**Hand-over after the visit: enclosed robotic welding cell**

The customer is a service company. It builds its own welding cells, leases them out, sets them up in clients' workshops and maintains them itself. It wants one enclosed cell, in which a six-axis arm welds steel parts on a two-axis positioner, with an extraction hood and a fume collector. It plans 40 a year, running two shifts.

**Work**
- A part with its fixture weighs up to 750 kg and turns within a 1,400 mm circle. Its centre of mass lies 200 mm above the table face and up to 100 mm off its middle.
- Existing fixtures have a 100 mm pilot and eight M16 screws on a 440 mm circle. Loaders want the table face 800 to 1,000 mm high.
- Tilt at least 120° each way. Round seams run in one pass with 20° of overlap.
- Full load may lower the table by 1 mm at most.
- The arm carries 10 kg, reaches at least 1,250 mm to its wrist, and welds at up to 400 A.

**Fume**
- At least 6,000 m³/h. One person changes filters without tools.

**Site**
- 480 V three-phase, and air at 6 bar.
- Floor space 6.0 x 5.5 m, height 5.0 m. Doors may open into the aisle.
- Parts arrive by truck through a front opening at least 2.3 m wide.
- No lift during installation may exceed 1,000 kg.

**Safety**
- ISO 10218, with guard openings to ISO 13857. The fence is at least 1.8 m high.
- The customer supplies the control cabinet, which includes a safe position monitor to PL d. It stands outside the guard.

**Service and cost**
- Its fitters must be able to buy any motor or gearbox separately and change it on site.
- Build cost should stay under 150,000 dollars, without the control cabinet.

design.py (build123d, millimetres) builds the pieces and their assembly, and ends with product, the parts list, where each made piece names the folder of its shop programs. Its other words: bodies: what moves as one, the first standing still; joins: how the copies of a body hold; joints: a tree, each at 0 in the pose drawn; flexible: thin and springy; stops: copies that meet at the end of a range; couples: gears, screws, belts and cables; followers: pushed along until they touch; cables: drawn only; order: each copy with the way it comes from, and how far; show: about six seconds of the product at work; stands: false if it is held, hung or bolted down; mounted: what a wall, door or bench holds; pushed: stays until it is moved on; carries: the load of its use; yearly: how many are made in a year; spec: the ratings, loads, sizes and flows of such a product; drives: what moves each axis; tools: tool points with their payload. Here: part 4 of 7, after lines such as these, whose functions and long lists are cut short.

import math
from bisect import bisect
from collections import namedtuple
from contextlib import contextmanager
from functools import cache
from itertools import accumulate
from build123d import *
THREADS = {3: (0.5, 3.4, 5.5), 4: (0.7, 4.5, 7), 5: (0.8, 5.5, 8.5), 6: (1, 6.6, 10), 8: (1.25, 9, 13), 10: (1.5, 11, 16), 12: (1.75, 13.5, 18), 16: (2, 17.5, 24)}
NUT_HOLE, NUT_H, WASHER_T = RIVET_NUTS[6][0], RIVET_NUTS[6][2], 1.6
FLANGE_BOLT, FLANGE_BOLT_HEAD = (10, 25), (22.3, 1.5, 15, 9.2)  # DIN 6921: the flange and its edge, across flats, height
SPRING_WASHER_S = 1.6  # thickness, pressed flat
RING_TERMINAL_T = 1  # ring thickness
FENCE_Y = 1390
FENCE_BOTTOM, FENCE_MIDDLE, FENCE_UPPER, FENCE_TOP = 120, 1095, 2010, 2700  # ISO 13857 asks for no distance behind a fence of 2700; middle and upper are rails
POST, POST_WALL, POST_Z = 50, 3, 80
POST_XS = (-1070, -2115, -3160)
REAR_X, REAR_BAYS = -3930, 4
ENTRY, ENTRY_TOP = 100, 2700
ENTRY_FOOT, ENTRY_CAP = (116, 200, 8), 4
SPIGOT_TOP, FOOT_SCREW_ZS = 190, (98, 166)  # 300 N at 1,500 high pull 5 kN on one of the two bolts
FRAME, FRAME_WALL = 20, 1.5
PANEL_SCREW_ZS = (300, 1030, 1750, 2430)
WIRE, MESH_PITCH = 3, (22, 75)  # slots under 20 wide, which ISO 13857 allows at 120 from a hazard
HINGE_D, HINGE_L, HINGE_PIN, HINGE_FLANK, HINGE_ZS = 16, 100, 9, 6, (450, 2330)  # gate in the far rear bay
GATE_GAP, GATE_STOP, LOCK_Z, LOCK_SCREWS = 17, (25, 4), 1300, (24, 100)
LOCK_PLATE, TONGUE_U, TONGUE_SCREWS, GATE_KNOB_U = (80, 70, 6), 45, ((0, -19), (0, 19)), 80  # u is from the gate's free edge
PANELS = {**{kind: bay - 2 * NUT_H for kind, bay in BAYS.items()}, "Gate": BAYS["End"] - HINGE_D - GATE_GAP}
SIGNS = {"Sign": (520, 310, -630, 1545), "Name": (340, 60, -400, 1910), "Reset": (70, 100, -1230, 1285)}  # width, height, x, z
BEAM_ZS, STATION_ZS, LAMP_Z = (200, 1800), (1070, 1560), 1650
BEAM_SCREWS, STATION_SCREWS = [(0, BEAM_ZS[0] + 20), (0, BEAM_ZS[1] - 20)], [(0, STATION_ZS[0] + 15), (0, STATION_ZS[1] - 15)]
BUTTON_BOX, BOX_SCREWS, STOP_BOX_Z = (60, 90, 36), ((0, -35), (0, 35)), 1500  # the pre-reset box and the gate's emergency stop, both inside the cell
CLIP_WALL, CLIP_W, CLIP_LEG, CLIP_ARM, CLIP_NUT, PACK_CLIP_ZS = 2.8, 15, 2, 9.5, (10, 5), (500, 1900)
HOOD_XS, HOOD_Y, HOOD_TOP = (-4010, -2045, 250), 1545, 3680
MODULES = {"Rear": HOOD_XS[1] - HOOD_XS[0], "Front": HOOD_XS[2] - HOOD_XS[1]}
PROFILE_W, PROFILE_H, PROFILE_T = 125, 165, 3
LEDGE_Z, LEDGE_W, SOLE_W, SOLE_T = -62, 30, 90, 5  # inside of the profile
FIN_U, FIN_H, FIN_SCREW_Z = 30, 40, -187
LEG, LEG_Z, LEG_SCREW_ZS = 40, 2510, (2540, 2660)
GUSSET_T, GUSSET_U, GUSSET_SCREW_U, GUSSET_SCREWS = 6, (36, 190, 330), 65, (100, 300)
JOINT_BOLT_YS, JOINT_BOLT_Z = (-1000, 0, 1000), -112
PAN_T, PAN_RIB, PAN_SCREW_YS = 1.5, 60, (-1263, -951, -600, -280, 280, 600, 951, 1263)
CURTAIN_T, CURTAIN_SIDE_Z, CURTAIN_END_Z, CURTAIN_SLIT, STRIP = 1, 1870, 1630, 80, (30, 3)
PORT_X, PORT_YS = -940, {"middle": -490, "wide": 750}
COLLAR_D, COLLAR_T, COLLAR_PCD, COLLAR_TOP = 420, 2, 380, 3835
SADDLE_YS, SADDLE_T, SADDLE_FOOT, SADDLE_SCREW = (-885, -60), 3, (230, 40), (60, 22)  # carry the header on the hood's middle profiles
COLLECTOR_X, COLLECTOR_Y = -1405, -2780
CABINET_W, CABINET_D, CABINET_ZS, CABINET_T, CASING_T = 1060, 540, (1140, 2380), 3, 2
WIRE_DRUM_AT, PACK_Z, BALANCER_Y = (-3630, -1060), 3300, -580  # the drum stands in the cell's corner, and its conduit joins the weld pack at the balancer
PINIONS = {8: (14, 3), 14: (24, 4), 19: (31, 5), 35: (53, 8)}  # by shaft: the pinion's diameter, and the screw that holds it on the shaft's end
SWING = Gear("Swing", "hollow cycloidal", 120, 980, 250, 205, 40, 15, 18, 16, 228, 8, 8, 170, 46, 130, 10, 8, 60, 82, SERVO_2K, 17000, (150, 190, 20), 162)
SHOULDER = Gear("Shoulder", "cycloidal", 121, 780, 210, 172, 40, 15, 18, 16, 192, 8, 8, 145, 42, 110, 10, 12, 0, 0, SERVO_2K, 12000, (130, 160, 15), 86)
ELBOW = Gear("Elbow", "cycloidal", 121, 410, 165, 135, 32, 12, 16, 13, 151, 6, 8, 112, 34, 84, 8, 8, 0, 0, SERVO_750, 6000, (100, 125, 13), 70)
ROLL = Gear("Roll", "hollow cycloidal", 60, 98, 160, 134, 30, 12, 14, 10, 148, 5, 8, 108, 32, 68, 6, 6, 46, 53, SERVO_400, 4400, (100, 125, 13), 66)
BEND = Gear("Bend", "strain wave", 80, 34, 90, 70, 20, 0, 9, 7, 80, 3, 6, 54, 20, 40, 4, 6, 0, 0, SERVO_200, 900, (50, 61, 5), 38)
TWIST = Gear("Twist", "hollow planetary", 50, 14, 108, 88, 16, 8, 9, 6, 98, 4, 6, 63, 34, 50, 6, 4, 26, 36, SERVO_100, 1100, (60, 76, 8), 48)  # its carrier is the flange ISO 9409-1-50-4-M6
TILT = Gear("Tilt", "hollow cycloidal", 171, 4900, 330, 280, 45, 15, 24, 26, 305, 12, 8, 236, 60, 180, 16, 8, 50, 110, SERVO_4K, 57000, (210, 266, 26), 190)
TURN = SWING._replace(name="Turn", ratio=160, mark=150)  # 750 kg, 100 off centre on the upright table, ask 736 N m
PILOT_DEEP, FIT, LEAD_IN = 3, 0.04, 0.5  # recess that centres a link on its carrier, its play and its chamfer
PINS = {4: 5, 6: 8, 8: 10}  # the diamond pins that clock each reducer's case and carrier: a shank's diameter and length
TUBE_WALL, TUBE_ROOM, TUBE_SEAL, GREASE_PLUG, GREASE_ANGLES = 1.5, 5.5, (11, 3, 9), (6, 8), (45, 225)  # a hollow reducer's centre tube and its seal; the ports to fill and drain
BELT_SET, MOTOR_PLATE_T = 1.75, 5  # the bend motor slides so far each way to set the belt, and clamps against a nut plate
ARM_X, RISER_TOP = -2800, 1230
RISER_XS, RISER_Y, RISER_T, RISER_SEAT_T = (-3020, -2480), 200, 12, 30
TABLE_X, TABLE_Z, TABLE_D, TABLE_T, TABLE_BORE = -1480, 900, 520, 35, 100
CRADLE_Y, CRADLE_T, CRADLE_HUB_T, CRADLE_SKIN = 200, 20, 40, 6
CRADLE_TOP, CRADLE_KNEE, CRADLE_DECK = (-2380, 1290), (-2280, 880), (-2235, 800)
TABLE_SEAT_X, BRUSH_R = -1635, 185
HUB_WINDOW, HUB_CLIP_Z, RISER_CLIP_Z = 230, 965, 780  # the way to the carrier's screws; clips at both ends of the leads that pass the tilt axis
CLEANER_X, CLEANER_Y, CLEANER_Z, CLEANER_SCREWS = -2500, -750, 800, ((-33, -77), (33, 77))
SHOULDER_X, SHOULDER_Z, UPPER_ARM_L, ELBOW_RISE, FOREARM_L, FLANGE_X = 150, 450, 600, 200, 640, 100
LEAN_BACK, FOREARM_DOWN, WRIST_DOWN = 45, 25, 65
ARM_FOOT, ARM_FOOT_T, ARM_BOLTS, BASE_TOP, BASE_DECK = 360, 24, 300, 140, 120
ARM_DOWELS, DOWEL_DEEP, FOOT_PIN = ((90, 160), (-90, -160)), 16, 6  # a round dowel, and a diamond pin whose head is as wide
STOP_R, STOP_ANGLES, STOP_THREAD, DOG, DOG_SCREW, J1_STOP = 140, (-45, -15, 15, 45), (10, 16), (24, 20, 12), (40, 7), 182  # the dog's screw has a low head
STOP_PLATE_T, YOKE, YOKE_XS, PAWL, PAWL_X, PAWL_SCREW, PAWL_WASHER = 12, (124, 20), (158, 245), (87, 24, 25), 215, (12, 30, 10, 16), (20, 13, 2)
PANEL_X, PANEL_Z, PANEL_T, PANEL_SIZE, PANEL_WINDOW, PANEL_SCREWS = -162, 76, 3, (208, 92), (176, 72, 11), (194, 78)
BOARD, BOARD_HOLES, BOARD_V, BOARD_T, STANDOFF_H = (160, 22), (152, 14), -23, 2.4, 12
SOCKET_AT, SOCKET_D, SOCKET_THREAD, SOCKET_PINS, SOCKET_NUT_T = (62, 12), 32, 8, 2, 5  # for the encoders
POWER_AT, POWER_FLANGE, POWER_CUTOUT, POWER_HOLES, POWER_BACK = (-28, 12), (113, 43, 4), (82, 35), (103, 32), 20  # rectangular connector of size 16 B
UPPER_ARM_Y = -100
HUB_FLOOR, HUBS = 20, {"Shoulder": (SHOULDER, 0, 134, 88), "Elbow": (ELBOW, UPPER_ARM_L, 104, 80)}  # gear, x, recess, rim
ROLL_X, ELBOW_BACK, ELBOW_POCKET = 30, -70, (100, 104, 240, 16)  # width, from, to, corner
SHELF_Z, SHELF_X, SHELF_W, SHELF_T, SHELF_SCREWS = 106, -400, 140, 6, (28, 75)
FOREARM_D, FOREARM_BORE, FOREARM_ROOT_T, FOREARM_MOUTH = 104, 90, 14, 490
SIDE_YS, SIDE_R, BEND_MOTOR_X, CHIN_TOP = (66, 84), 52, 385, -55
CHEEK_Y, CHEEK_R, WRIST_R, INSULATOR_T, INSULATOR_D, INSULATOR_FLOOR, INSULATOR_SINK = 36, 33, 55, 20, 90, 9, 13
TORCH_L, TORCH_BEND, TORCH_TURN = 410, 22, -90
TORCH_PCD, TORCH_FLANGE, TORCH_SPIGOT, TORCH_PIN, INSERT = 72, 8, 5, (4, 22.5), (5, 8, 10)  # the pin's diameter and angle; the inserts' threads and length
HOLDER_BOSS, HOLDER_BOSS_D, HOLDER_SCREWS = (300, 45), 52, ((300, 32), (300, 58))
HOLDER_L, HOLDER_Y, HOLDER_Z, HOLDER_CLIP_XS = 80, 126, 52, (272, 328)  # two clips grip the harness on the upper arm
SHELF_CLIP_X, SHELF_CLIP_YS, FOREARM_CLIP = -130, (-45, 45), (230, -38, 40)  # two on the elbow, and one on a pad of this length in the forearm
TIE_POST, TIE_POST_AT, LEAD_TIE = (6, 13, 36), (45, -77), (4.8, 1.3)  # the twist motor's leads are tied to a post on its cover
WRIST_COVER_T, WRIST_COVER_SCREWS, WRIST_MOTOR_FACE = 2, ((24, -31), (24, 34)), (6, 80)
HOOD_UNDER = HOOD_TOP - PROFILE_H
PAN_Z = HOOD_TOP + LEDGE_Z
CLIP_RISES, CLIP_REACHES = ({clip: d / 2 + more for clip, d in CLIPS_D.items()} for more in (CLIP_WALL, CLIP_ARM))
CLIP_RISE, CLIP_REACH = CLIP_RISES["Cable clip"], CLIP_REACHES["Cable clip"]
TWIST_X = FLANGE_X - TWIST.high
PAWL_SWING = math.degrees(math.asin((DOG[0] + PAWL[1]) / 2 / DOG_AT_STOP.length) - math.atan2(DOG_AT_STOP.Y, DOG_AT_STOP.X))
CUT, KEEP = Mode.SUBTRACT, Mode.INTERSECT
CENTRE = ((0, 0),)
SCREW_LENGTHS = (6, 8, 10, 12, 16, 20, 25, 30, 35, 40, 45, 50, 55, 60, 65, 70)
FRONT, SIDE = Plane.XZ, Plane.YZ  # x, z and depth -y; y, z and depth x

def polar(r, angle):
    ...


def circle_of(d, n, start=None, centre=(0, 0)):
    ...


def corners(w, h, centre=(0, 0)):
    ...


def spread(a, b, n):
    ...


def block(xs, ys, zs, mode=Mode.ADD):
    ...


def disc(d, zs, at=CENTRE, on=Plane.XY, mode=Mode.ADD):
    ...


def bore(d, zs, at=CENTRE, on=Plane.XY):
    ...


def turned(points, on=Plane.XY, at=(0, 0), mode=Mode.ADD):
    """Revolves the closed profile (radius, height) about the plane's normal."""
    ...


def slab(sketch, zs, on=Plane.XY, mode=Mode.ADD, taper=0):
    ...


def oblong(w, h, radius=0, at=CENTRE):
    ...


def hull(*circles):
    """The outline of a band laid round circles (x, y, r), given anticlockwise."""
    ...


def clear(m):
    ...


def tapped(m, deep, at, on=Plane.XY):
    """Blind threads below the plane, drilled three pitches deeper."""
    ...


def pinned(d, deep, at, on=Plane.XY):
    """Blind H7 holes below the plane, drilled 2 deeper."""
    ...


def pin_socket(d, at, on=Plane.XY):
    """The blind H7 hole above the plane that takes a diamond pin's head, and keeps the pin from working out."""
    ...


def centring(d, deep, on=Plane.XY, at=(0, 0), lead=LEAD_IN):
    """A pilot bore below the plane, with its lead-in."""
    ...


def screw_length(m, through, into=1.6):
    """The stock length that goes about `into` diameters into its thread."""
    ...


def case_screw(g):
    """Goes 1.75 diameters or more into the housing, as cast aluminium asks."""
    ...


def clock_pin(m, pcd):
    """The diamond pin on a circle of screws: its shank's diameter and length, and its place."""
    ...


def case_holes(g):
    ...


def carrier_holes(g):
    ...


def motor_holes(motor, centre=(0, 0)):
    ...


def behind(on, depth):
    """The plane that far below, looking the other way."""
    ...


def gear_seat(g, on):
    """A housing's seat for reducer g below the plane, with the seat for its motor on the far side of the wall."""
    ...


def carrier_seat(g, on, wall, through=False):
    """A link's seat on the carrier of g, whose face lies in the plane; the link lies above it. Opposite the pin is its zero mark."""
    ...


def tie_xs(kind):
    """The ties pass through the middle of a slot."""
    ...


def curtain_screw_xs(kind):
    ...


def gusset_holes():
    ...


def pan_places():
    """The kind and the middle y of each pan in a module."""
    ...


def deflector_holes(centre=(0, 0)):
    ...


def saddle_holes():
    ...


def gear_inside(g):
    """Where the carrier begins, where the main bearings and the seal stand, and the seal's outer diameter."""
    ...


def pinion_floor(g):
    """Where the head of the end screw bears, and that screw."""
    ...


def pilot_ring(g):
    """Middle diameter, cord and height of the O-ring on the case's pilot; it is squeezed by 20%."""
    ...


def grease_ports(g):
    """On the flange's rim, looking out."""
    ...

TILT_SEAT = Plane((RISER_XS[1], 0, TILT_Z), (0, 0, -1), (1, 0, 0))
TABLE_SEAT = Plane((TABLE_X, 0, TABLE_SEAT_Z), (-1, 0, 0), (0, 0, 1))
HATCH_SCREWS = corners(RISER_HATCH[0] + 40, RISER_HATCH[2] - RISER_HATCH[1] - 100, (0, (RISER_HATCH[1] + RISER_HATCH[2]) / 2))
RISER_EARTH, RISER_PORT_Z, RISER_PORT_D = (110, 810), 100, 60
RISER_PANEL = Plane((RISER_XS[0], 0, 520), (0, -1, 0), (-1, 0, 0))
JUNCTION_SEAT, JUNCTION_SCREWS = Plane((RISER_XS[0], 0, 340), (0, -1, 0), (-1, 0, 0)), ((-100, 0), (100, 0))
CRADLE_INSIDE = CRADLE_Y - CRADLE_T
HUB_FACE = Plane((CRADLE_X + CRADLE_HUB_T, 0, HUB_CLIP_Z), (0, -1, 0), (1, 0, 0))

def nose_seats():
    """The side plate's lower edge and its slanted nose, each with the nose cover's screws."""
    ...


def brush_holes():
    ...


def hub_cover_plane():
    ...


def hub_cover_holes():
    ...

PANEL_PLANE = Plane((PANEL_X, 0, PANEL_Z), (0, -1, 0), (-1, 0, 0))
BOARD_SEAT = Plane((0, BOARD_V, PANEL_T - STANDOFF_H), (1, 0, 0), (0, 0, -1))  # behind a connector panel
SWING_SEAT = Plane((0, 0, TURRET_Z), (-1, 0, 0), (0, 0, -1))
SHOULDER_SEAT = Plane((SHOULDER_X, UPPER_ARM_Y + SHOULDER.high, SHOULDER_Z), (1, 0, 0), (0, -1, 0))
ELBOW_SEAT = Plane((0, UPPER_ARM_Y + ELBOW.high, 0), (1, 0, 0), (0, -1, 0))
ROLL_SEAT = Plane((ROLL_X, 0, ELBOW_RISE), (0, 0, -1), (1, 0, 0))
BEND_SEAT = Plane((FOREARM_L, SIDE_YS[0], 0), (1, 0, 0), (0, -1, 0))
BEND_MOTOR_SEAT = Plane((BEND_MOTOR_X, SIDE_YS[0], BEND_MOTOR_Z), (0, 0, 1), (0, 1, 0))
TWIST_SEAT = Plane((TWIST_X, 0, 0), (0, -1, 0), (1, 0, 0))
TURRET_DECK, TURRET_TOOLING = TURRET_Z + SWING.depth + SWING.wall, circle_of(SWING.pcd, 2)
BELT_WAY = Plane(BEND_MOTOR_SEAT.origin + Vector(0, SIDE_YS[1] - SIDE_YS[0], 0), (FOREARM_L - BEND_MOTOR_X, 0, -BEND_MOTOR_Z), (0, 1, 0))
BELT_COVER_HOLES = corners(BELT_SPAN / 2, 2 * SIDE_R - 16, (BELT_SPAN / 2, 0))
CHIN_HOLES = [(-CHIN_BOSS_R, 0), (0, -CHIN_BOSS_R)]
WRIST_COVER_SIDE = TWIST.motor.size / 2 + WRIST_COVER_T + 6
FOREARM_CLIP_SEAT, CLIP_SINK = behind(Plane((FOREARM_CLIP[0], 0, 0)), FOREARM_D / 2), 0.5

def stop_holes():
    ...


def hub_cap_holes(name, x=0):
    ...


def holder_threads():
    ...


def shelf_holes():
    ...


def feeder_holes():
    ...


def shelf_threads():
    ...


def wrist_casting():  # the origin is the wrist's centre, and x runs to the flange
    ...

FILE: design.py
def make_wrist():
    back, carrier = TWIST_X - TWIST.depth - TWIST.wall, Plane((0, SIDE_YS[0] - BEND.high, 0), (1, 0, 0), (0, -1, 0))
    with BuildPart() as p:
        add(wrist_casting())
        bore(200, (0, 10), on=TWIST_SEAT)
        block((back - 10, back), [-v for v in WRIST_MOTOR_FACE[::-1]], (-70, 70), CUT)
        gear_seat(TWIST._replace(bore=0), TWIST_SEAT)
        bore(TWIST.bore, (0, TWIST_X), on=SIDE)
        bore(3, (-TWIST.depth, -TWIST.depth - TWIST.wall), WRIST_COVER_SCREWS, TWIST_SEAT)
        bore(2 * CHEEK_R + 8, (-PILOT_DEEP, -20), on=carrier)
        bore(BEND.out_pcd + 12, (carrier.origin.Y - CHEEK_Y, 20), on=carrier)
        carrier_seat(BEND, carrier, carrier.origin.Y - CHEEK_Y)
    return p.part


def make_wrist_cover():  # over the twist motor, whose seat is z = 0
    m, t, side = TWIST.motor, WRIST_COVER_T, WRIST_COVER_SIDE
    with BuildPart() as p:
        slab(oblong(m.size + 2 * t + 2, m.size + 2 * t + 7, 6, [(TWIST.offset, 2.5)]), (0, -m.body - m.brake - m.encoder - t - 2))
        fillet(p.edges().group_by(Axis.Z)[0], 4)
        slab(hull(*[(*q, 6) for q in WRIST_COVER_SCREWS]), (0, -3))
        slab(oblong(m.size + 2, m.size + 7, 4, [(TWIST.offset, 2.5)]), (0, -m.body - m.brake - m.encoder - 2), mode=CUT)
        slab(oblong(12, 54, 5.5, [(TWIST.offset, -m.body - m.brake)]), (0, -m.size), FRONT, CUT)  # for the motor's two plugs
        bore(clear(3), (0, -3), WRIST_COVER_SCREWS)
        slab(oblong(*TIE_POST[:2], 1, [TIE_POST_AT]), (-side + t, -side - TIE_POST[2]), FRONT)
    return p.part


def make_lead_tie():  # round the post and both leads
    (w, t), (thick, wide, _) = LEAD_TIE, TIE_POST
    across = thick + POWER_LEADS["J6"]
    with BuildPart() as p:
        slab(oblong(across + 2 * t, wide + 2 * t, 1 + t, [((thick - across) / 2, 0)]), (-w / 2, w / 2), FRONT)
        block((thick / 2, thick / 2 + 5.6), (-4, 4), (-4, 4))
        slab(oblong(across, wide, 1, [((thick - across) / 2, 0)]), (-w, w), FRONT, CUT)
    return p.part


def torch_holes():
    return circle_of(TORCH_PCD, 4, 0)


def torch_pin(turn=0):
    return [polar(TORCH_PCD / 2, TORCH_PIN[1] - turn)]


def make_insulator():  # keeps weld current off the arm; it takes the torch by its H7 bore, a diamond pin and four steel inserts
    top, pin = Plane.XY.offset(INSULATOR_T), TORCH_PIN[0]
    with BuildPart() as p:
        disc(INSULATOR_D, (-PILOT_DEEP, INSULATOR_T))
        carrier_seat(TWIST._replace(bore=0), Plane.XY, INSULATOR_T)
        centring(TWIST.bore + TUBE_ROOM, INSULATOR_T, top)
        bore(INSULATOR_SINK, (INSULATOR_FLOOR, INSULATOR_T), carrier_holes(TWIST))
        tapped(INSERT[1], INSERT[2] + 2, torch_holes(), top)
        pinned(pin, PINS[pin] + 1, torch_pin(), top)
    return p.part

def make_torch():  # its cable ends in a swivel that turns without end
    knee = Plane((0, 0, TORCH_L - 220), (0, 1, 0), (math.sin(math.radians(TORCH_BEND)), 0, math.cos(math.radians(TORCH_BEND))))
    reach, spigot = 220 / math.cos(math.radians(TORCH_BEND)), (TWIST.bore + TUBE_ROOM - FIT) / 2
    with BuildPart() as p:
        turned([(0, -TORCH_SPIGOT), (spigot - LEAD_IN, -TORCH_SPIGOT), (spigot, LEAD_IN - TORCH_SPIGOT), (spigot, 0), (INSULATOR_D / 2, 0), (INSULATOR_D / 2, TORCH_FLANGE), (25, TORCH_FLANGE),
                (25, 80), (19, 92), (19, 120), (10, 126), (10, TORCH_L - 220), (0, TORCH_L - 220)])
        with Locations(knee.origin):
            Sphere(10.5)
        turned([(0, 0), (10, 0), (10, reach - 95), (13, reach - 92), (13, reach - 40), (9, reach - 15), (0.8, reach - 15), (0.8, reach), (0, reach)], knee)
        bore(clear(INSERT[0]), (0, TORCH_FLANGE), torch_holes())
        pin_socket(TORCH_PIN[0], torch_pin(TORCH_TURN))
    return p.part


# ======== Where each copy stands, what joins it, and the order in which the cell goes together

PLACES, BODIES, JOINS, STEPS = {}, {"frame": []}, [], [[]]
UP, DOWN, OUT, IN, FORE, AFT = (0, 0, 1), (0, 0, -1), (0, -1, 0), (0, 1, 0), (1, 0, 0), (-1, 0, 0)
HERE = Location()


class Bench:
    """A frame on one body. Places and ways are given in that frame."""

    def __init__(self, at=HERE, body="frame"):
        self.at, self.body = at, body

    def on(self, place=HERE, body=None):
        return Bench(self.at * getattr(place, "location", place), body or self.body)

    def point(self, *xyz):
        return [round(v, 3) for v in (self.at * Pos(*xyz)).position]

    def way(self, way):
        return [round(v, 6) for v in (self.at * Pos(way)).position - self.at.position]

    def copy(self, piece, place=HERE, **joins):
        PLACES.setdefault(piece, []).append(self.on(place).at)
        name = f"{piece}-{len(PLACES[piece])}"
        if self.body != "frame":
            BODIES.setdefault(self.body, []).append(name)
        JOINS.extend([name, other, how] for how, others in joins.items() for other in ([others] if isinstance(others, str) else others))
        return name

    def put(self, names, way=UP, travel=100):
        if isinstance(way, str):
            STEPS[-1].append({"put": names, "in_place": way})
        elif isinstance(way, list):
            STEPS[-1].append({"put": names, "path": [self.way(leg) for leg in way]})
        else:
            STEPS[-1].append({"put": names, "from": self.way(way), "travel": travel})
        return names

    def fit(self, piece, place=HERE, way=UP, travel=100, **joins):
        return self.put([self.copy(piece, place, **joins)], way, travel)[0]

    def screws(self, d, length, on, points, travel=None, way=UP, kind="Cap screw"):
        """Screws whose heads bear on the plane; tapping screws if d is no whole number."""
        face, piece = self.on(on), f"{kind} M{d}x{length}" if d in THREADS else f"Tapping screw {d}x{length}"
        return face.put([face.copy(piece, Pos(*q)) for q in points], way, travel or length + 5)

    def pins(self, d, on, points, host):
        """Diamond pins, pressed to the shoulder into the host, whose face is the plane; each has its relief toward the plane's origin."""
        face = self.on(on)
        return face.put([face.copy(f"Diamond pin {d}", spun(math.degrees(math.atan2(y, x)), x, y), press=host) for x, y in points], UP, 2 * PINS[d])

    def nuts(self, on, points, m=8, way=UP):
        face = self.on(on)
        return face.put([face.copy(f"Lock nut M{m}", Pos(*q)) for q in points], way, 25)

    def rivet_nuts(self, on, points, host=None, m=6):
        """Set in the host's face, or in that of the nearest post."""
        face = self.on(on, "frame")
        host = host or min(POSTS, key=lambda post: math.dist(POSTS[post][:2], face.point(0, 0, 0)[:2]))
        return face.put([face.copy(f"Rivet nut M{m}", Pos(*q), crimp=host) for q in points], UP, 25)

    @contextmanager
    def group(self, name, way=UP, travel=100):
        STEPS.append([])
        yield
        steps = STEPS.pop()
        STEPS[-1].append({"group": name, "steps": steps})
        self.put(["@" + name], way, travel)

    def via(self, *points):
        """Corners of a cable's way."""
        return [(self.body, Vector(self.point(*q))) for q in points]


def facing(origin, normal, x=None):
    return Plane(origin, x or (IN if normal[0] else FORE), normal)


def spun(angle, x=0, y=0, z=0):
    return Pos(x, y, z) * Rot(0, 0, angle)


FLOOR = Bench()
JOINTS, COUPLES, DRIVES, MOUNTED, MOTORS, PANEL_BENCHES, EARTHS, POSTS, CLIPS = [], [], [], [], {}, {}, {}, {}, {}
CARRIER_TURNS = {"Shoulder": 90 + LEAN_BACK, "Elbow": 90 + LEAN_BACK + FOREARM_DOWN, "Bend": -WRIST_DOWN}
PLUG_TURNS = {"tilt": -90, "table": -90, "J2": 90, "J3": 90, "J5": 180}


def fit_input(g, housing, joint):
    """The reducer's input, which turns on a hinge of its own."""
    name = f"{joint} input"
    JOINTS.append({"name": name, "type": "hinge", "on": housing.body, "moves": name, "at": housing.point(g.offset, 0, 0), "axis": housing.way(UP)})
    pinion = housing.on(body=name).copy(f"{g.name} reducer input", Pos(g.offset, 0, 0))
    COUPLES.append({"follows": name, "drive": joint, "ratio": -g.ratio, "between": [pinion, f"{g.name} reducer carrier-1"], "unit": True})
    return pinion


def fit_gear(g, housing, host, output, joint):
    """Reducer g into the host's seat, which is the housing bench's frame."""
    (pin, _, at), turning = clock_pin(g.m, g.pcd), housing.on(spun(CARRIER_TURNS.get(g.name, 0)), output)
    housing.pins(pin, Plane.XY, at, host)
    parts = [housing.copy(f"{g.name} reducer case"), housing.copy(f"{g.name} reducer seal"), *(housing.copy(f"{g.name} main bearing", Pos(0, 0, z)) for z in gear_inside(g)[1]),
             *(housing.copy(f"{g.name} grease plug", port) for port in grease_ports(g)), turning.copy(f"{g.name} reducer carrier")]
    parts.append(housing.copy(f"{g.name} pilot O-ring", Pos(0, 0, pilot_ring(g)[2])) if g.wall else fit_input(g, housing, joint))
    if g.bore:
        parts += [housing.copy(f"{g.name} bore O-ring", Pos(0, 0, 1 - g.depth)), turning.copy(f"{g.name} tube seal")]
    housing.put(parts, UP, g.depth + g.wall + 30)
    housing.screws(g.m, case_screw(g), Plane.XY.offset(g.flange), case_holes(g))


def put_motor(m, seat, joint, body, travel):
    """Motor m onto the seat that is the bench's frame. Gives its stator and rotor."""
    case = seat.on(spun(PLUG_TURNS.get(joint, 0)))
    MOTORS[joint] = m, case
    parts = [*(case.copy(f"{m.name} motor {part}") for part in ("stator", "brake", "encoder")), seat.on(body=body).copy(f"{m.name} motor rotor")]
    seat.put(parts + [case.copy(f"{m.name} motor O-ring", Pos(0, 0, PILOT_DEEP))] if m.shaft in PINIONS else parts, DOWN, travel)
    return parts[::3]


def motor_screws(m, seat, wall):
    seat.screws(m.m, max(l for l in SCREW_LENGTHS if l <= m.flange + wall), behind(Plane.XY, m.flange), motor_holes(m))


def fit_drive(g, housing, joint, speed, travel=None):
    """The pinion is keyed and screwed to the motor's shaft on the bench, and goes in with the motor."""
    seat, (floor, screw) = housing.on(Pos(g.offset, 0, -g.depth - g.wall)), pinion_floor(g)
    with seat.group(f"{joint} drive", DOWN, travel or g.depth + g.wall + 10):
        by = put_motor(g.motor, seat, joint, f"{joint} input", 20)
        seat.put([fit_input(g, housing, joint)], UP, 30)
        housing.on(body=f"{joint} input").screws(screw, screw_length(screw, 0.8 * screw, 2), Plane.XY.offset(floor), [(g.offset, 0)], 60)
    motor_screws(g.motor, seat, g.wall)
    rate(g, joint, by, speed)


def fit_connectors(name, panel, power, encoders):
    PANEL_BENCHES[name], holes = panel, corners(*BOARD_HOLES, (0, BOARD_V))
    with panel.group(f"{name} connectors", UP, 60):
        plate = panel.fit("Connector panel")
        panel.put([panel.copy("Standoff M3x12", Pos(x, y, PANEL_T - STANDOFF_H), press=plate) for x, y in holes], UP, 20)
        panel.fit(encoders, Pos(*SOCKET_AT, PANEL_T), UP, 20)
        panel.fit("Socket nut", Pos(*SOCKET_AT, -SOCKET_NUT_T), DOWN, 20)
        panel.fit(power, Pos(*POWER_AT, PANEL_T), UP, 30)
        panel.screws(4, 8, Plane.XY.offset(PANEL_T + POWER_FLANGE[2]), corners(*POWER_HOLES, POWER_AT), 40)
        board = panel.on(BOARD_SEAT)
        board.fit("Brake board", travel=20)
        board.screws(3, 8, Plane.XY.offset(BOARD_T), corners(*BOARD_HOLES))
    panel.screws(4, 10, Plane.XY.offset(PANEL_T), corners(*PANEL_SCREWS))


def fit_earth(name, seat, length, way=UP):
    """An earth lead's terminal under a screw of its own, on a washer that lies on bare metal."""
    EARTHS[name] = ring = seat.on(Pos(0, 0, WASHER_T))
    seat.fit("Washer M6", HERE, way, 20)
    ring.put([ring.copy("Ring terminal"), ring.copy("Terminal sleeve")], way, 20)
    ring.fit("Spring lock washer", Pos(0, 0, RING_TERMINAL_T), way, 20)
    ring.screws(6, length, Plane.XY.offset(RING_TERMINAL_T + SPRING_WASHER_S), CENTRE, way=way)


def fit_clip(name, seat, length, way=UP, clip="Cable clip"):
    """A clip round a bundle of leads, whose screw goes into the bench's origin."""
    CLIPS[name] = seat.on(Pos(-CLIP_REACHES[clip], 0, CLIP_RISES[clip]))
    seat.fit(clip, HERE, way, 30)
    seat.screws(6, length, Plane.XY.offset(CLIP_LEG), CENTRE, way=way)


def rate(g, joint, by, speed):
    rated = min(g.rated, round(0.82 * g.ratio * g.motor.torque))
    DRIVES.append({"joint": joint, "by": by, "rated": rated, "peak": round(2.4 * rated), "speed": speed, "brake": True})


def carrier_pin(g, seat, link, body):
    """Pressed into the link while this lies on the bench, so that no press works through the reducer's bearings; its head slips into the carrier."""
    d, _, at = clock_pin(g.out_m, g.out_pcd)
    seat.on(spun(CARRIER_TURNS.get(g.name, 0)), body).pins(d, behind(Plane.XY, -g.high), at, link)


def carrier_screws(g, seat, wall, body, travel=None):
    seat.on(spun(CARRIER_TURNS.get(g.name, 0)), body).screws(g.out_m, screw_length(g.out_m, wall), Plane.XY.offset(g.high + wall), carrier_holes(g), travel)


def hinge(name, parent, child, way, limits, **more):
    JOINTS.append({"name": name, "type": "hinge", "on": parent.body, "moves": child.body, "at": child.point(0, 0, 0), "axis": child.way(way), **({"range": limits} if limits else {}), **more})


CRADLE, TABLE = Bench(body="cradle"), Bench(Pos(TABLE_X, 0, TABLE_Z - TABLE_T), "table")
BASE = Bench(Pos(ARM_X, 0, RISER_TOP))
TURRET = BASE.on(body="turret")
UPPER_ARM = TURRET.on(Plane((SHOULDER_X, UPPER_ARM_Y, SHOULDER_Z), (-polar(1, LEAN_BACK)[1], 0, polar(1, LEAN_BACK)[0]), OUT), "upper arm")
ELBOW_BENCH = TURRET.on(Pos(SHOULDER_X - polar(UPPER_ARM_L, LEAN_BACK)[1], 0, SHOULDER_Z + polar(UPPER_ARM_L, LEAN_BACK)[0]) * Rot(0, FOREARM_DOWN, 0), "elbow")
FOREARM = ELBOW_BENCH.on(Pos(0, 0, ELBOW_RISE), "forearm")
WRIST = FOREARM.on(Pos(FOREARM_L, 0, 0) * Rot(0, WRIST_DOWN, 0), "wrist")
FLANGE = WRIST.on(TWIST_SEAT.offset(TWIST.high), "flange")
COLLECTOR = Bench(Pos(COLLECTOR_X, COLLECTOR_Y, 0))


def build_positioner():
    base = FLOOR.fit("Riser base")
    MOUNTED.append(base)
    far = FLOOR.fit("Riser side", Pos(0, RISER_Y + RISER_T, 0), weld=base)
    rear = FLOOR.fit("Riser back", Pos(RISER_XS[0], 0, 0), weld=[base, far])
    front = FLOOR.fit("Riser front", Pos(RISER_XS[1] - RISER_T, 0, 0), weld=[base, far])
    plate = FLOOR.fit("Tilt plate", HERE, OUT, 450, weld=[far, front])
    seat = FLOOR.fit("Arm seat", HERE, OUT, 450, weld=[far, rear, plate])
    FLOOR.fit("Riser side", Pos(0, -RISER_Y, 0), OUT, weld=[base, rear, front, plate, seat])
    FLOOR.fit("Grommet 60x12", facing((RISER_XS[0], 0, RISER_PORT_Z), FORE), AFT, 30, snap=rear)
    fit_earth("riser", FLOOR.on(Plane((RISER_XS[0] + RISER_T, *RISER_EARTH), DOWN, FORE)), 16, [(0, 0, 25), (-120, -RISER_EARTH[0], 0), (0, 0, -100)])
    fit_clip("riser", FLOOR.on(facing((RISER_XS[0] + RISER_T, -CLIP_REACH, RISER_CLIP_Z), FORE, OUT)), 12, [(0, 0, 30), (0, -150, 0), (0, 0, -150)])
    tilt = FLOOR.on(TILT_SEAT)
    BASE.fit("Dowel pin", Pos(*ARM_DOWELS[0], -DOWEL_DEEP), travel=40, press=seat)  # m6 in a blind H7 hole is only a tight fit
    BASE.pins(FOOT_PIN, Plane.XY, ARM_DOWELS[1:], seat)
    fit_gear(TILT, tilt, plate, "cradle", "tilt")
    fit_drive(TILT, tilt, "tilt", 90, 600)
    hinge("tilt", FLOOR, tilt.on(body="cradle"), UP, [-135, 135])
    FLOOR.fit("Riser hatch", Pos(RISER_XS[0], 0, 0), AFT, 30)
    FLOOR.screws(6, 12, facing((RISER_XS[0] - CASING_T, 0, 0), AFT, OUT), HATCH_SCREWS)
    fit_connectors("riser", FLOOR.on(RISER_PANEL), "Riser power socket", "Riser socket")
    FLOOR.on(JUNCTION_SEAT).fit("Junction box", travel=30)
    FLOOR.screws(6, 16, JUNCTION_SEAT.offset(6), JUNCTION_SCREWS, 60)
    with CRADLE.group("L-arm", FORE, 60):
        far = CRADLE.fit("Cradle side", Pos(0, CRADLE_Y, 0))
        plate, hub, *skins = [CRADLE.fit(piece, HERE, OUT, 400, weld=far) for piece in ("Table seat", "Cradle hub", "Cradle keel", "Cradle deck")]
        CRADLE.fit("Cradle side", Pos(0, -CRADLE_INSIDE, 0), OUT, weld=[plate, hub, *skins])
        carrier_pin(TILT, tilt, hub, "cradle")
        fit_clip("hub", CRADLE.on(HUB_FACE).on(Pos(CLIP_REACH, 0, 0)), 12, [(0, 0, 15), (0, -125, 0), (0, 0, 150)])
    carrier_screws(TILT, tilt, CRADLE_HUB_T - PILOT_DEEP, "cradle")
    cover = hub_cover_plane()[0]
    CRADLE.on(cover).fit("Hub cover", travel=30)
    CRADLE.screws(5, 10, cover.offset(CASING_T), hub_cover_holes())
    turn = CRADLE.on(TABLE_SEAT)
    fit_gear(TURN, turn, plate, "table", "table")
    fit_drive(TURN, turn, "table", 150, 260)
    CRADLE.fit("Nose cover", HERE, DOWN, 30)
    for seat, v in nose_seats():
        CRADLE.screws(5, 10, seat.offset(CASING_T), [(way * (CRADLE_Y - CRADLE_T / 2), v) for way in (-1, 1)])
    hinge("table", CRADLE, TABLE, UP, [-240, 240])
    deck = CRADLE_DECK[1] - 2
    CRADLE.fit("Return brush", Pos(TABLE_X - BRUSH_R, 0, deck))
    CRADLE.screws(6, 16, Plane.XY.offset(deck + 8), brush_holes())
    with TABLE.group("table", travel=30):
        carrier_pin(TURN, turn, TABLE.fit("Table"), "table")
    carrier_screws(TURN, turn, TABLE_T - TURN.out_m - 2 - PILOT_DEEP, "table")
    stand = FLOOR.on(Pos(CLEANER_X, CLEANER_Y, 0))
    foot = stand.fit("Stand plate")
    MOUNTED.append(foot)
    post = stand.fit("Cleaner post", weld=foot)
    stand.fit("Stand plate", Pos(0, 0, CLEANER_Z - ENTRY_FOOT[2]), weld=post)
    stand.fit("Torch cleaner", Pos(0, 0, CLEANER_Z))
    stand.screws(12, 25, behind(Plane.XY, ENTRY_FOOT[2] - CLEANER_Z), [(x, -y) for x, y in CLEANER_SCREWS])


def build_arm():
    swing, shoulder = TURRET.on(SWING_SEAT), TURRET.on(SHOULDER_SEAT)
    turret = TURRET.fit("Turret")
    TURRET.fit("Harness bush", Pos(0, 0, TURRET_DECK), travel=30, press=turret)
    fit_gear(SWING, swing, turret, "frame", "J1")
    swing.fit("Stop dog", Pos(STOP_R, 0, 0), travel=30)
    swing.screws(DOG[2], DOG_SCREW[0], Plane.XY.offset(DOG[1]), [(STOP_R, 0)], kind="Low screw")
    deck = BASE.on(Pos(0, 0, BASE_TOP))
    pivot = deck.on(Pos(PAWL_X, 0, STOP_PLATE_T))
    with BASE.group("base", DOWN, 60):
        carrier_pin(SWING, swing, BASE.fit("Arm base"), "frame")
        with deck.group("J1 stop", UP, 30):
            deck.fit("Stop yoke", Pos(0, 0, STOP_PLATE_T), travel=30, weld=deck.fit("Stop plate"))
        deck.screws(STOP_THREAD[0], 25, Plane.XY.offset(STOP_PLATE_T), stop_holes(), kind="Sunk screw")
        pivot.fit("Pawl washer", travel=40)
        pivot.on(body="pawl").fit("Stop pawl", Pos(0, 0, PAWL_WASHER[2]), travel=40)
        pivot.fit("Pawl washer", Pos(0, 0, PAWL_WASHER[2] + PAWL[2]), travel=20)
        pivot.fit("Shoulder screw", travel=60)
    carrier_screws(SWING, swing, BASE_TOP - PILOT_DEEP - BASE_DECK, "frame")
    fit_drive(SWING, swing, "J1", 210)
    hinge("J1", BASE, TURRET, UP, [-J1_STOP, J1_STOP])
    hinge("pawl", BASE, pivot.on(body="pawl"), UP, [-PAWL_SWING, PAWL_SWING])
    fit_connectors("arm", BASE.on(PANEL_PLANE), "Power socket", "Socket")

    fit_gear(SHOULDER, shoulder, turret, "upper arm", "J2")
    fit_drive(SHOULDER, shoulder, "J2", 190, 120)
    hinge("J2", TURRET, UPPER_ARM, DOWN, [LEAN_BACK - 90, LEAN_BACK + 160])
    elbow, roll = ELBOW_BENCH.on(ELBOW_SEAT), ELBOW_BENCH.on(ROLL_SEAT)
    with UPPER_ARM.group("upper arm", travel=30):
        link = UPPER_ARM.fit("Upper arm")
        carrier_pin(SHOULDER, shoulder, link, "upper arm")
        carrier_pin(ELBOW, elbow, link, "upper arm")
    UPPER_ARM.fit("Harness holder", HERE, DOWN, 110)
    UPPER_ARM.screws(6, 20, behind(Plane.XY, PILOT_DEEP + SHELF_T), [(x, -y) for x, y in HOLDER_SCREWS])
    for k, (x, z) in enumerate(holder_threads()):
        fit_clip(f"holder {k}", UPPER_ARM.on(facing((x, HOLDER_Y, z), IN, DOWN)), 10, clip="Harness clip")
    with ELBOW_BENCH.group("elbow", IN, 30):
        housing = ELBOW_BENCH.fit("Elbow housing")
        fit_gear(ELBOW, elbow, housing, "upper arm", "J3")
    for name, (g, x, _, rim) in HUBS.items():
        hub = UPPER_ARM.on(Pos(x, 0, 0))
        carrier_screws(g, shoulder if name == "Shoulder" else elbow, HUB_FLOOR, "upper arm", 110)
        hub.fit(f"{name} cap", Pos(0, 0, rim), travel=20)
        hub.screws(4, 8, Plane.XY.offset(rim + CASING_T), hub_cap_holes(name))
    fit_drive(ELBOW, elbow, "J3", 210, 130)
    bent_down = LEAN_BACK + FOREARM_DOWN
    hinge("J3", UPPER_ARM, ELBOW_BENCH, IN, [-265 - bent_down, 180 - bent_down])

    fit_gear(ROLL, roll, housing, "forearm", "J4")
    fit_drive(ROLL, roll, "J4", 400, 100)
    hinge("J4", ELBOW_BENCH, FOREARM, FORE, [-190, 190])
    with FOREARM.group("forearm", FORE, 30):
        forearm = FOREARM.fit("Forearm")
        carrier_pin(ROLL, roll, forearm, "forearm")
    carrier_screws(ROLL, roll, FOREARM_ROOT_T, "forearm", FOREARM_MOUTH)
    ELBOW_BENCH.fit("Feeder shelf", HERE, AFT, 30)
    ELBOW_BENCH.screws(8, 20, facing((ELBOW_BACK - SHELF_T, 0, 0), AFT, OUT), shelf_holes())
    ELBOW_BENCH.fit("Wire feeder")
    ELBOW_BENCH.screws(6, 16, behind(Plane.XY, SHELF_T - SHELF_Z), feeder_holes())
    for k, (x, y) in enumerate(shelf_threads()):
        fit_clip(f"shelf {k}", ELBOW_BENCH.on(facing((x, y, SHELF_Z - SHELF_T), DOWN, AFT)), 10, clip="Harness clip")
    pad = FOREARM.on(facing((FOREARM_CLIP[0], 0, FOREARM_CLIP[1]), UP, IN))
    CLIPS["forearm"] = pad.on(Pos(-CLIP_REACHES["Lead clip"], 0, CLIP_RISES["Lead clip"]))
    pad.fit("Forearm clip", HERE, [(0, 0, 10), (0, -FOREARM_MOUTH + FOREARM_CLIP[0] - 20, 0)])  # closed round the leads outside, and drawn in with them
    FOREARM.screws(6, 25, FOREARM_CLIP_SEAT.offset(-CLIP_SINK), CENTRE, kind="Sunk screw")

    bend, chin, belt = FOREARM.on(BEND_SEAT), FOREARM.on(BEND_MOTOR_SEAT), FOREARM.on(BELT_WAY)
    fit_gear(BEND, bend, forearm, "wrist", "J5")
    side, reach = SIDE_YS[1] - SIDE_YS[0], BEND.motor.reach
    chin.fit("Motor plate", Pos(0, 0, side), travel=20)
    rate(BEND, "J5", put_motor(BEND.motor, chin, "J5", "J5 motor", 140), 400)
    motor_screws(BEND.motor, chin, side + MOTOR_PLATE_T)
    hinge("J5 motor", FOREARM, chin.on(body="J5 motor"), UP, None)
    pulleys = []
    for piece, hub, way in (("Pulley", chin.on(Pos(0, 0, reach - 16), "J5 motor"), UP), ("Plain pulley", bend.on(Pos(0, 0, -reach), "J5 input"), DOWN)):
        pulleys.append(hub.fit(piece, HERE, way, 30))
        hub.fit("Set screw M4x10", facing((-BEND.motor.shaft / 2 - 10, 0, 8), AFT), AFT, 20)
    COUPLES.append({"follows": "J5 motor", "drive": "J5 input", "between": pulleys, "belt": belt.fit("Belt", Pos(0, 0, reach - 8 - side), "wound")})
    chin.fit("Chin cover", HERE, AFT, 90)  # once the belt is set by the motor's four screws
    chin.screws(4.2, 32, Plane.XY.offset(side), CHIN_HOLES)
    belt.fit("Belt cover", travel=40)
    belt.screws(4, 12, Plane.XY.offset(6), BELT_COVER_HOLES, 40)
    with WRIST.group("wrist", OUT, 30):
        wrist = WRIST.fit("Wrist")
        carrier_pin(BEND, bend, wrist, "wrist")
    carrier_screws(BEND, bend, SIDE_YS[0] - BEND.high - CHEEK_Y, "wrist")
    hinge("J5", FOREARM, WRIST, IN, [-140 - WRIST_DOWN, 140 - WRIST_DOWN])
    twist = WRIST.on(TWIST_SEAT)
    fit_gear(TWIST, twist, wrist, "flange", "J6")
    fit_drive(TWIST, twist, "J6", 600)
    back = twist.on(Pos(0, 0, -TWIST.depth - TWIST.wall))
    cover = back.fit("Wrist cover", HERE, [(0, 0, -105), (150, 0, 0)])
    back.screws(3, 10, behind(Plane.XY, 3), [(x, -y) for x, y in WRIST_COVER_SCREWS])
    CLIPS["wrist"] = back.on(Pos(TIE_POST_AT[0], WRIST_COVER_SIDE + TIE_POST[2] - 8, TIE_POST_AT[1]))
    CLIPS["wrist"].fit("Lead tie", HERE, "tied", tie=cover)
    hinge("J6", WRIST, FLANGE, UP, [-270, 270])
    with FLANGE.group("insulator", travel=20):
        insulator = FLANGE.fit("Insulator")
        carrier_pin(TWIST, twist, insulator, "flange")
        FLANGE.pins(TORCH_PIN[0], Plane.XY.offset(INSULATOR_T), torch_pin(), insulator)
    FLANGE.put([FLANGE.copy("Washer M6", Pos(x, y, INSULATOR_FLOOR)) for x, y in carrier_holes(TWIST)], UP, 20)
    carrier_screws(TWIST, twist, INSULATOR_FLOOR + WASHER_T, "flange", 35)
    FLANGE.put([FLANGE.copy("Thread insert", Pos(x, y, INSULATOR_T - INSERT[2])) for x, y in torch_holes()], UP, 20)
    FLANGE.fit("Torch", spun(TORCH_TURN, z=INSULATOR_T), travel=20)
    for hole in torch_holes():
        FLANGE.screws(INSERT[0], 16, Plane.XY.offset(INSULATOR_T + TORCH_FLANGE), [hole])


def fit_panel(kind, bench):
    """A mesh panel, welded aside and set between its posts."""
    half, gate = (PANELS[kind] - FRAME) / 2, kind == "Gate"
    ends, holes = {way: facing((way * (half + FRAME / 2), 0, 0), (-way, 0, 0), (0, -way, 0)) for way in (() if gate else (-1, 1))}, [(0, z) for z in PANEL_SCREW_ZS]
    for end in ends.values():
        bench.rivet_nuts(end.offset(-NUT_H), holes)
    signs = {sign: (x - bench.point(0, 0, 0)[0], z) for sign, (_, _, x, z) in SIGNS.items() if bench.point(0, 0, 0)[1] == -FENCE_Y and abs(x - bench.point(0, 0, 0)[0]) < half}
    with bench.group(f"panel {sum(len(PLACES.get(f'{k} mesh', [])) for k in PANELS) + 1}", UP if gate else OUT, 45 if gate else 100):
        stiles = [bench.fit("Gate stile" if gate else "Stile", Pos(-half, 0, 0))]
        rails = bench.put([bench.copy(f"{kind} rail", facing((0, 0, z), FORE), weld=stiles) for z in (FENCE_BOTTOM + FRAME / 2, FENCE_MIDDLE, FENCE_UPPER, FENCE_TOP - FRAME / 2)], FORE, 50)
        stiles.append(bench.fit("Gate stile" if gate else "Stile", spun(180, half), FORE, 50, weld=rails))
        mesh = bench.fit(f"{kind} mesh", Pos(0, FRAME / 2, 0), IN, 30, weld=stiles + rails)
        for sign, (x, z) in signs.items():
            bench.fit(f"{sign} plate", Pos(x, FRAME / 2, z), OUT, 40, weld=mesh)
        if gate:
            bench.put([bench.copy("Hinge socket", spun(180, half + (FRAME + HINGE_D) / 2, GATE_PIVOT_Y, z), weld=stiles[1]) for z in HINGE_ZS], FORE, 30)
            edge = bench.on(Pos(-PANELS[kind] / 2, FRAME / 2, LOCK_Z))
            edge.fit("Lock plate", HERE, OUT, 30, weld=stiles[0])
    for end in ends.values():
        bench.screws(6, 20, end.offset(FRAME_WALL), holes, 45)
    curtain = bench.fit("Reset weld curtain" if "Reset" in signs else f"{kind} weld curtain", Pos(0, FRAME / 2 + WIRE, 0), IN, 30)
    for rail, place in ((rails[-1], HERE), (rails[0], Pos(0, 0, FENCE_BOTTOM + FENCE_TOP) * Rot(0, 180, 0))):
        bench.put([bench.copy("Curtain tie", Pos(x, 0, 0) * place, tie=[rail, curtain]) for x in tie_xs(kind)], "tied")
    if gate:
        edge.fit("Gate tongue", Pos(TONGUE_U, 0, 0), IN, 30)
        edge.screws(6, 10, facing((TONGUE_U, 4, 0), IN), TONGUE_SCREWS)
        edge.fit("Gate knob", facing((GATE_KNOB_U, -LOCK_PLATE[2], 0), OUT), OUT, 30)
        edge.screws(8, 16, facing((GATE_KNOB_U, 0, 0), IN), CENTRE)


def fit_post(kind, bench):
    MOUNTED.append(bench.fit("Post foot"))
    post = bench.fit(f"{kind} post")
    POSTS[post] = bench.point(0, 0, 0)
    if kind == "Lock":
        bench.fit("Gate stop", Plane((POST / 2, FRAME / 2, 0), UP, IN), FORE, 30, weld=post)
    bench.screws(*FLANGE_BOLT, FRONT.offset(POST / 2), [(0, z) for z in FOOT_SCREW_ZS], kind="Flange bolt")
    return post


def side_bench(way, x):
    """On the near (-1) or far (1) fence line, with -y outside."""
    return FLOOR.on(spun(0 if way < 0 else 180, x, way * FENCE_Y))


GATE_PIVOT_Y, PACK_POST_Y = -7, 2 * FENCE_Y / REAR_BAYS - FENCE_Y
GATE = side_bench(1, REAR_X + POST / 2 + HINGE_D + PANELS["Gate"] / 2).on(body="gate")


def build_fence():
    for way, side in ((-1, "Near"), (1, "Far")):
        entry, turned_in = FLOOR.on(Pos(0, way * FENCE_Y, 0)), side_bench(way, 0)
        foot = entry.fit("Entry foot")
        MOUNTED.append(foot)
        post = entry.fit(f"{side} entry post", weld=foot)
        POSTS[post] = entry.point(0, 0, 0)
        turned_in.fit("Entry cap", Pos(0, 0, ENTRY_TOP - ENTRY_CAP), weld=post)
        for x, kind in zip((*POST_XS, REAR_X), ("Fence", "Hood", "Fence", "Corner") if way < 0 else ("Fence", "Hood", "Lock", "Hinge")):
            post = fit_post(kind, side_bench(way, x))
    pivot = GATE.on(Pos((PANELS["Gate"] + HINGE_D) / 2, GATE_PIVOT_Y, 0))
    pins = pivot.on(body="frame")
    pins.put([pins.copy("Hinge pin", Pos(0, 0, z), weld=post) for z in HINGE_ZS], AFT, 30)
    rear_ys = spread(-FENCE_Y, FENCE_Y, REAR_BAYS + 1)
    for y in rear_ys[1:-1]:
        fit_post("Pack" if y == PACK_POST_Y else "Fence", FLOOR.on(spun(-90, REAR_X, y)))
    faces = [-ENTRY / 2 + POST / 2, *POST_XS, REAR_X]
    for way in (-1, 1):
        for a, b, kind in zip(faces, faces[1:], ("Side", "Side", "Side", "End")[: 4 if way < 0 else 3]):
            fit_panel(kind, side_bench(way, (a + b) / 2))
    for a, b in zip(rear_ys, rear_ys[1:]):
        fit_panel("Rear", FLOOR.on(spun(-90, REAR_X, (a + b) / 2)))
    fit_panel("Gate", GATE)
    hinge("gate", FLOOR, pivot, UP, [0, 108], holds_by="hand", lifts_off=True)  # when shut, the lock's bolt holds its tongue
    lock = side_bench(1, POST_XS[2]).on(Pos(0, POST / 2 + NUT_H, LOCK_Z))
    lock.rivet_nuts(facing((0, -NUT_H, 0), IN), corners(*LOCK_SCREWS))
    lock.fit("Gate lock", HERE, IN, 40)
    lock.screws(6, 20, facing((0, 5, 0), IN), corners(*LOCK_SCREWS), 60)
    box = lock.on(spun(180, z=STOP_BOX_Z - LOCK_Z))
    box.rivet_nuts(FRONT.offset(-NUT_H), BOX_SCREWS)
    box.put([box.copy("Emergency stop box"), box.copy("Emergency stop head", FRONT.offset(BUTTON_BOX[2]))], OUT, 40)
    box.screws(6, 20, FRONT.offset(5), BOX_SCREWS, 50)
    for z in PACK_CLIP_ZS:
        face = FLOOR.on(facing((REAR_X + POST / 2, PACK_POST_Y, z), FORE, OUT))
        face.rivet_nuts(Plane.XY, CENTRE)
        fit_clip(f"pack {z}", face.on(Pos(0, 0, NUT_H)), 20)
    for way in (-1, 1):
        face = side_bench(way, 0).on(Pos(0, ENTRY / 2 + NUT_H, 0))
        face.rivet_nuts(facing((0, -NUT_H, 0), IN, AFT), BEAM_SCREWS)
        face.fit("Light curtain", HERE, IN, 40)
        face.screws(6, 20, facing((0, 5, 0), IN, AFT), BEAM_SCREWS, 60)
    face = FLOOR.on(Pos(ENTRY / 2 + NUT_H, -FENCE_Y, 0))
    face.rivet_nuts(SIDE.offset(-NUT_H), [*STATION_SCREWS, (0, LAMP_Z)])
    face.put([face.copy("Button station"), face.copy("Stop button", facing((40, 0, STATION_ZS[1] - 75), FORE))], FORE, 40)
    face.screws(6, 20, SIDE.offset(5), STATION_SCREWS, 60)
    face.fit("Signal lamp", facing((0, 0, LAMP_Z), FORE), FORE, 25)
    reset = FLOOR.on(spun(180, SIGNS["Reset"][2], FRAME / 2 + WIRE - FENCE_Y, SIGNS["Reset"][3]))  # inside the mesh, on its plate outside
    reset.fit("Reset box", HERE, OUT, 40)
    reset.screws(6, 16, FRONT.offset(5), BOX_SCREWS, 50)


def leg_bench(way, x):
    """A hood leg's nuts lie against the wall of its post that its screws pass, which is its own -y."""
    if x == 0:
        return side_bench(way, x).on(spun(180, 0, ENTRY / 2 - POST_WALL - NUT_H - LEG / 2))
    return side_bench(way, x).on(Pos(0, POST_WALL + NUT_H + LEG / 2 - POST / 2, 0))

def build_hood():
    legs = {HOOD_XS[0]: REAR_X, HOOD_XS[1]: POST_XS[1], HOOD_XS[2]: 0}
    outside, necks = [], {}
    with FLOOR.group("hood", UP, ENTRY_TOP - LEG_Z + 50):
        for module, x0, x1 in zip(MODULES, HOOD_XS, HOOD_XS[1:]):
            middle, rear = (x0 + x1) / 2, module == "Rear"
            for kind, angle, x, y in ((module, 0, middle, -HOOD_Y), ("End" if rear else "Joint", -90, x0, 0), (module, 180, middle, HOOD_Y), ("Joint" if rear else "End", 90, x1, 0)):
                bench = FLOOR.on(spun(angle, x, y, HOOD_TOP))
                bench.fit(f"{kind} profile", travel=250)
                if kind != "Joint":
                    outside.append((kind, bench, kind in MODULES and rear != (angle == 0)))
            for angle, x, way in ((0, x0, -1), (90, x1, -1), (180, x1, 1), (270, x0, 1)):
                corner = FLOOR.on(spun(angle, x, way * HOOD_Y, HOOD_UNDER - GUSSET_T))
                if rear or x == x1:
                    with corner.group(f"leg {len(PLACES.get('Hood leg', [])) + 1}", DOWN, 60):
                        leg = leg_bench(way, legs[x])
                        leg.rivet_nuts(FRONT.offset(LEG / 2), [(0, z) for z in LEG_SCREW_ZS], leg.fit("Hood leg", HERE, DOWN, weld=corner.fit("Hood gusset")))
                else:
                    corner.fit("Hood gusset", HERE, DOWN, 60)
                corner.screws(6.3, 19, behind(Plane.XY, 0), [(u, -v) for u, v in gusset_holes()])
        web = Plane((HOOD_XS[1], 0, HOOD_TOP + JOINT_BOLT_Z), IN, FORE)
        FLOOR.screws(8, 16, web.offset(PROFILE_T), [(y, 0) for y in JOINT_BOLT_YS])
        FLOOR.nuts(behind(web, PROFILE_T), [(y, 0) for y in JOINT_BOLT_YS])
        for module, x0, x1 in zip(MODULES, HOOD_XS, HOOD_XS[1:]):
            for kind, y in pan_places():
                FLOOR.fit(f"{module} {kind} pan", Pos((x0 + x1) / 2, y, PAN_Z))
            ledges = (x0 + PROFILE_W + LEDGE_W / 2, x1 - PROFILE_W - LEDGE_W / 2)
            FLOOR.screws(4.8, 13, Plane.XY.offset(PAN_Z + PAN_T), [(x, y) for x in ledges for y in PAN_SCREW_YS])
        for kind, y in PORT_YS.items():
            port = FLOOR.on(Pos(PORT_X, y, PAN_Z))
            port.fit("Spark deflector", HERE, DOWN, 30)
            port.screws(4.8, 13, Plane.XY.offset(PAN_T), deflector_holes())
            with port.group(f"{kind} collar"):
                necks[kind] = port.fit("Collar neck", Pos(0, 0, PAN_T + COLLAR_T), weld=port.fit("Collar flange", Pos(0, 0, PAN_T)))
            port.screws(4.8, 13, Plane.XY.offset(PAN_T + COLLAR_T), circle_of(COLLAR_PCD, 4))
        for y in SADDLE_YS:
            foot = FLOOR.on(Pos(HOOD_XS[1], y, HOOD_TOP))
            foot.fit("Duct saddle")
            foot.screws(6.3, 19, Plane.XY.offset(SADDLE_T), saddle_holes())
        roof = FLOOR.on(Pos(WIRE_DRUM_AT[0], BALANCER_Y, PAN_Z))
        roof.fit("Balancer", HERE, DOWN, 30)
        roof.nuts(Plane.XY.offset(PAN_T), CENTRE)
    for way in (-1, 1):
        for x in legs.values():
            leg_bench(way, x).screws(6, 20, FRONT.offset(LEG / 2 + NUT_H + POST_WALL), [(0, z) for z in LEG_SCREW_ZS])
    for kind, bench, turned_round in outside:
        bench.fit("Gate hood curtain" if kind == "Rear" and turned_round else f"{kind} hood curtain", spun(180 * turned_round, 0, FIN_U - CURTAIN_T / 2), OUT, 60)
        bench.fit(f"{kind} curtain strip", Pos(0, FIN_U - CURTAIN_T, FIN_SCREW_Z), OUT, 60)
        bench.screws(4.8, 16, FRONT.offset(CURTAIN_T + STRIP[1] - FIN_U), [(x, FIN_SCREW_Z) for x in curtain_screw_xs(kind)])
    return necks
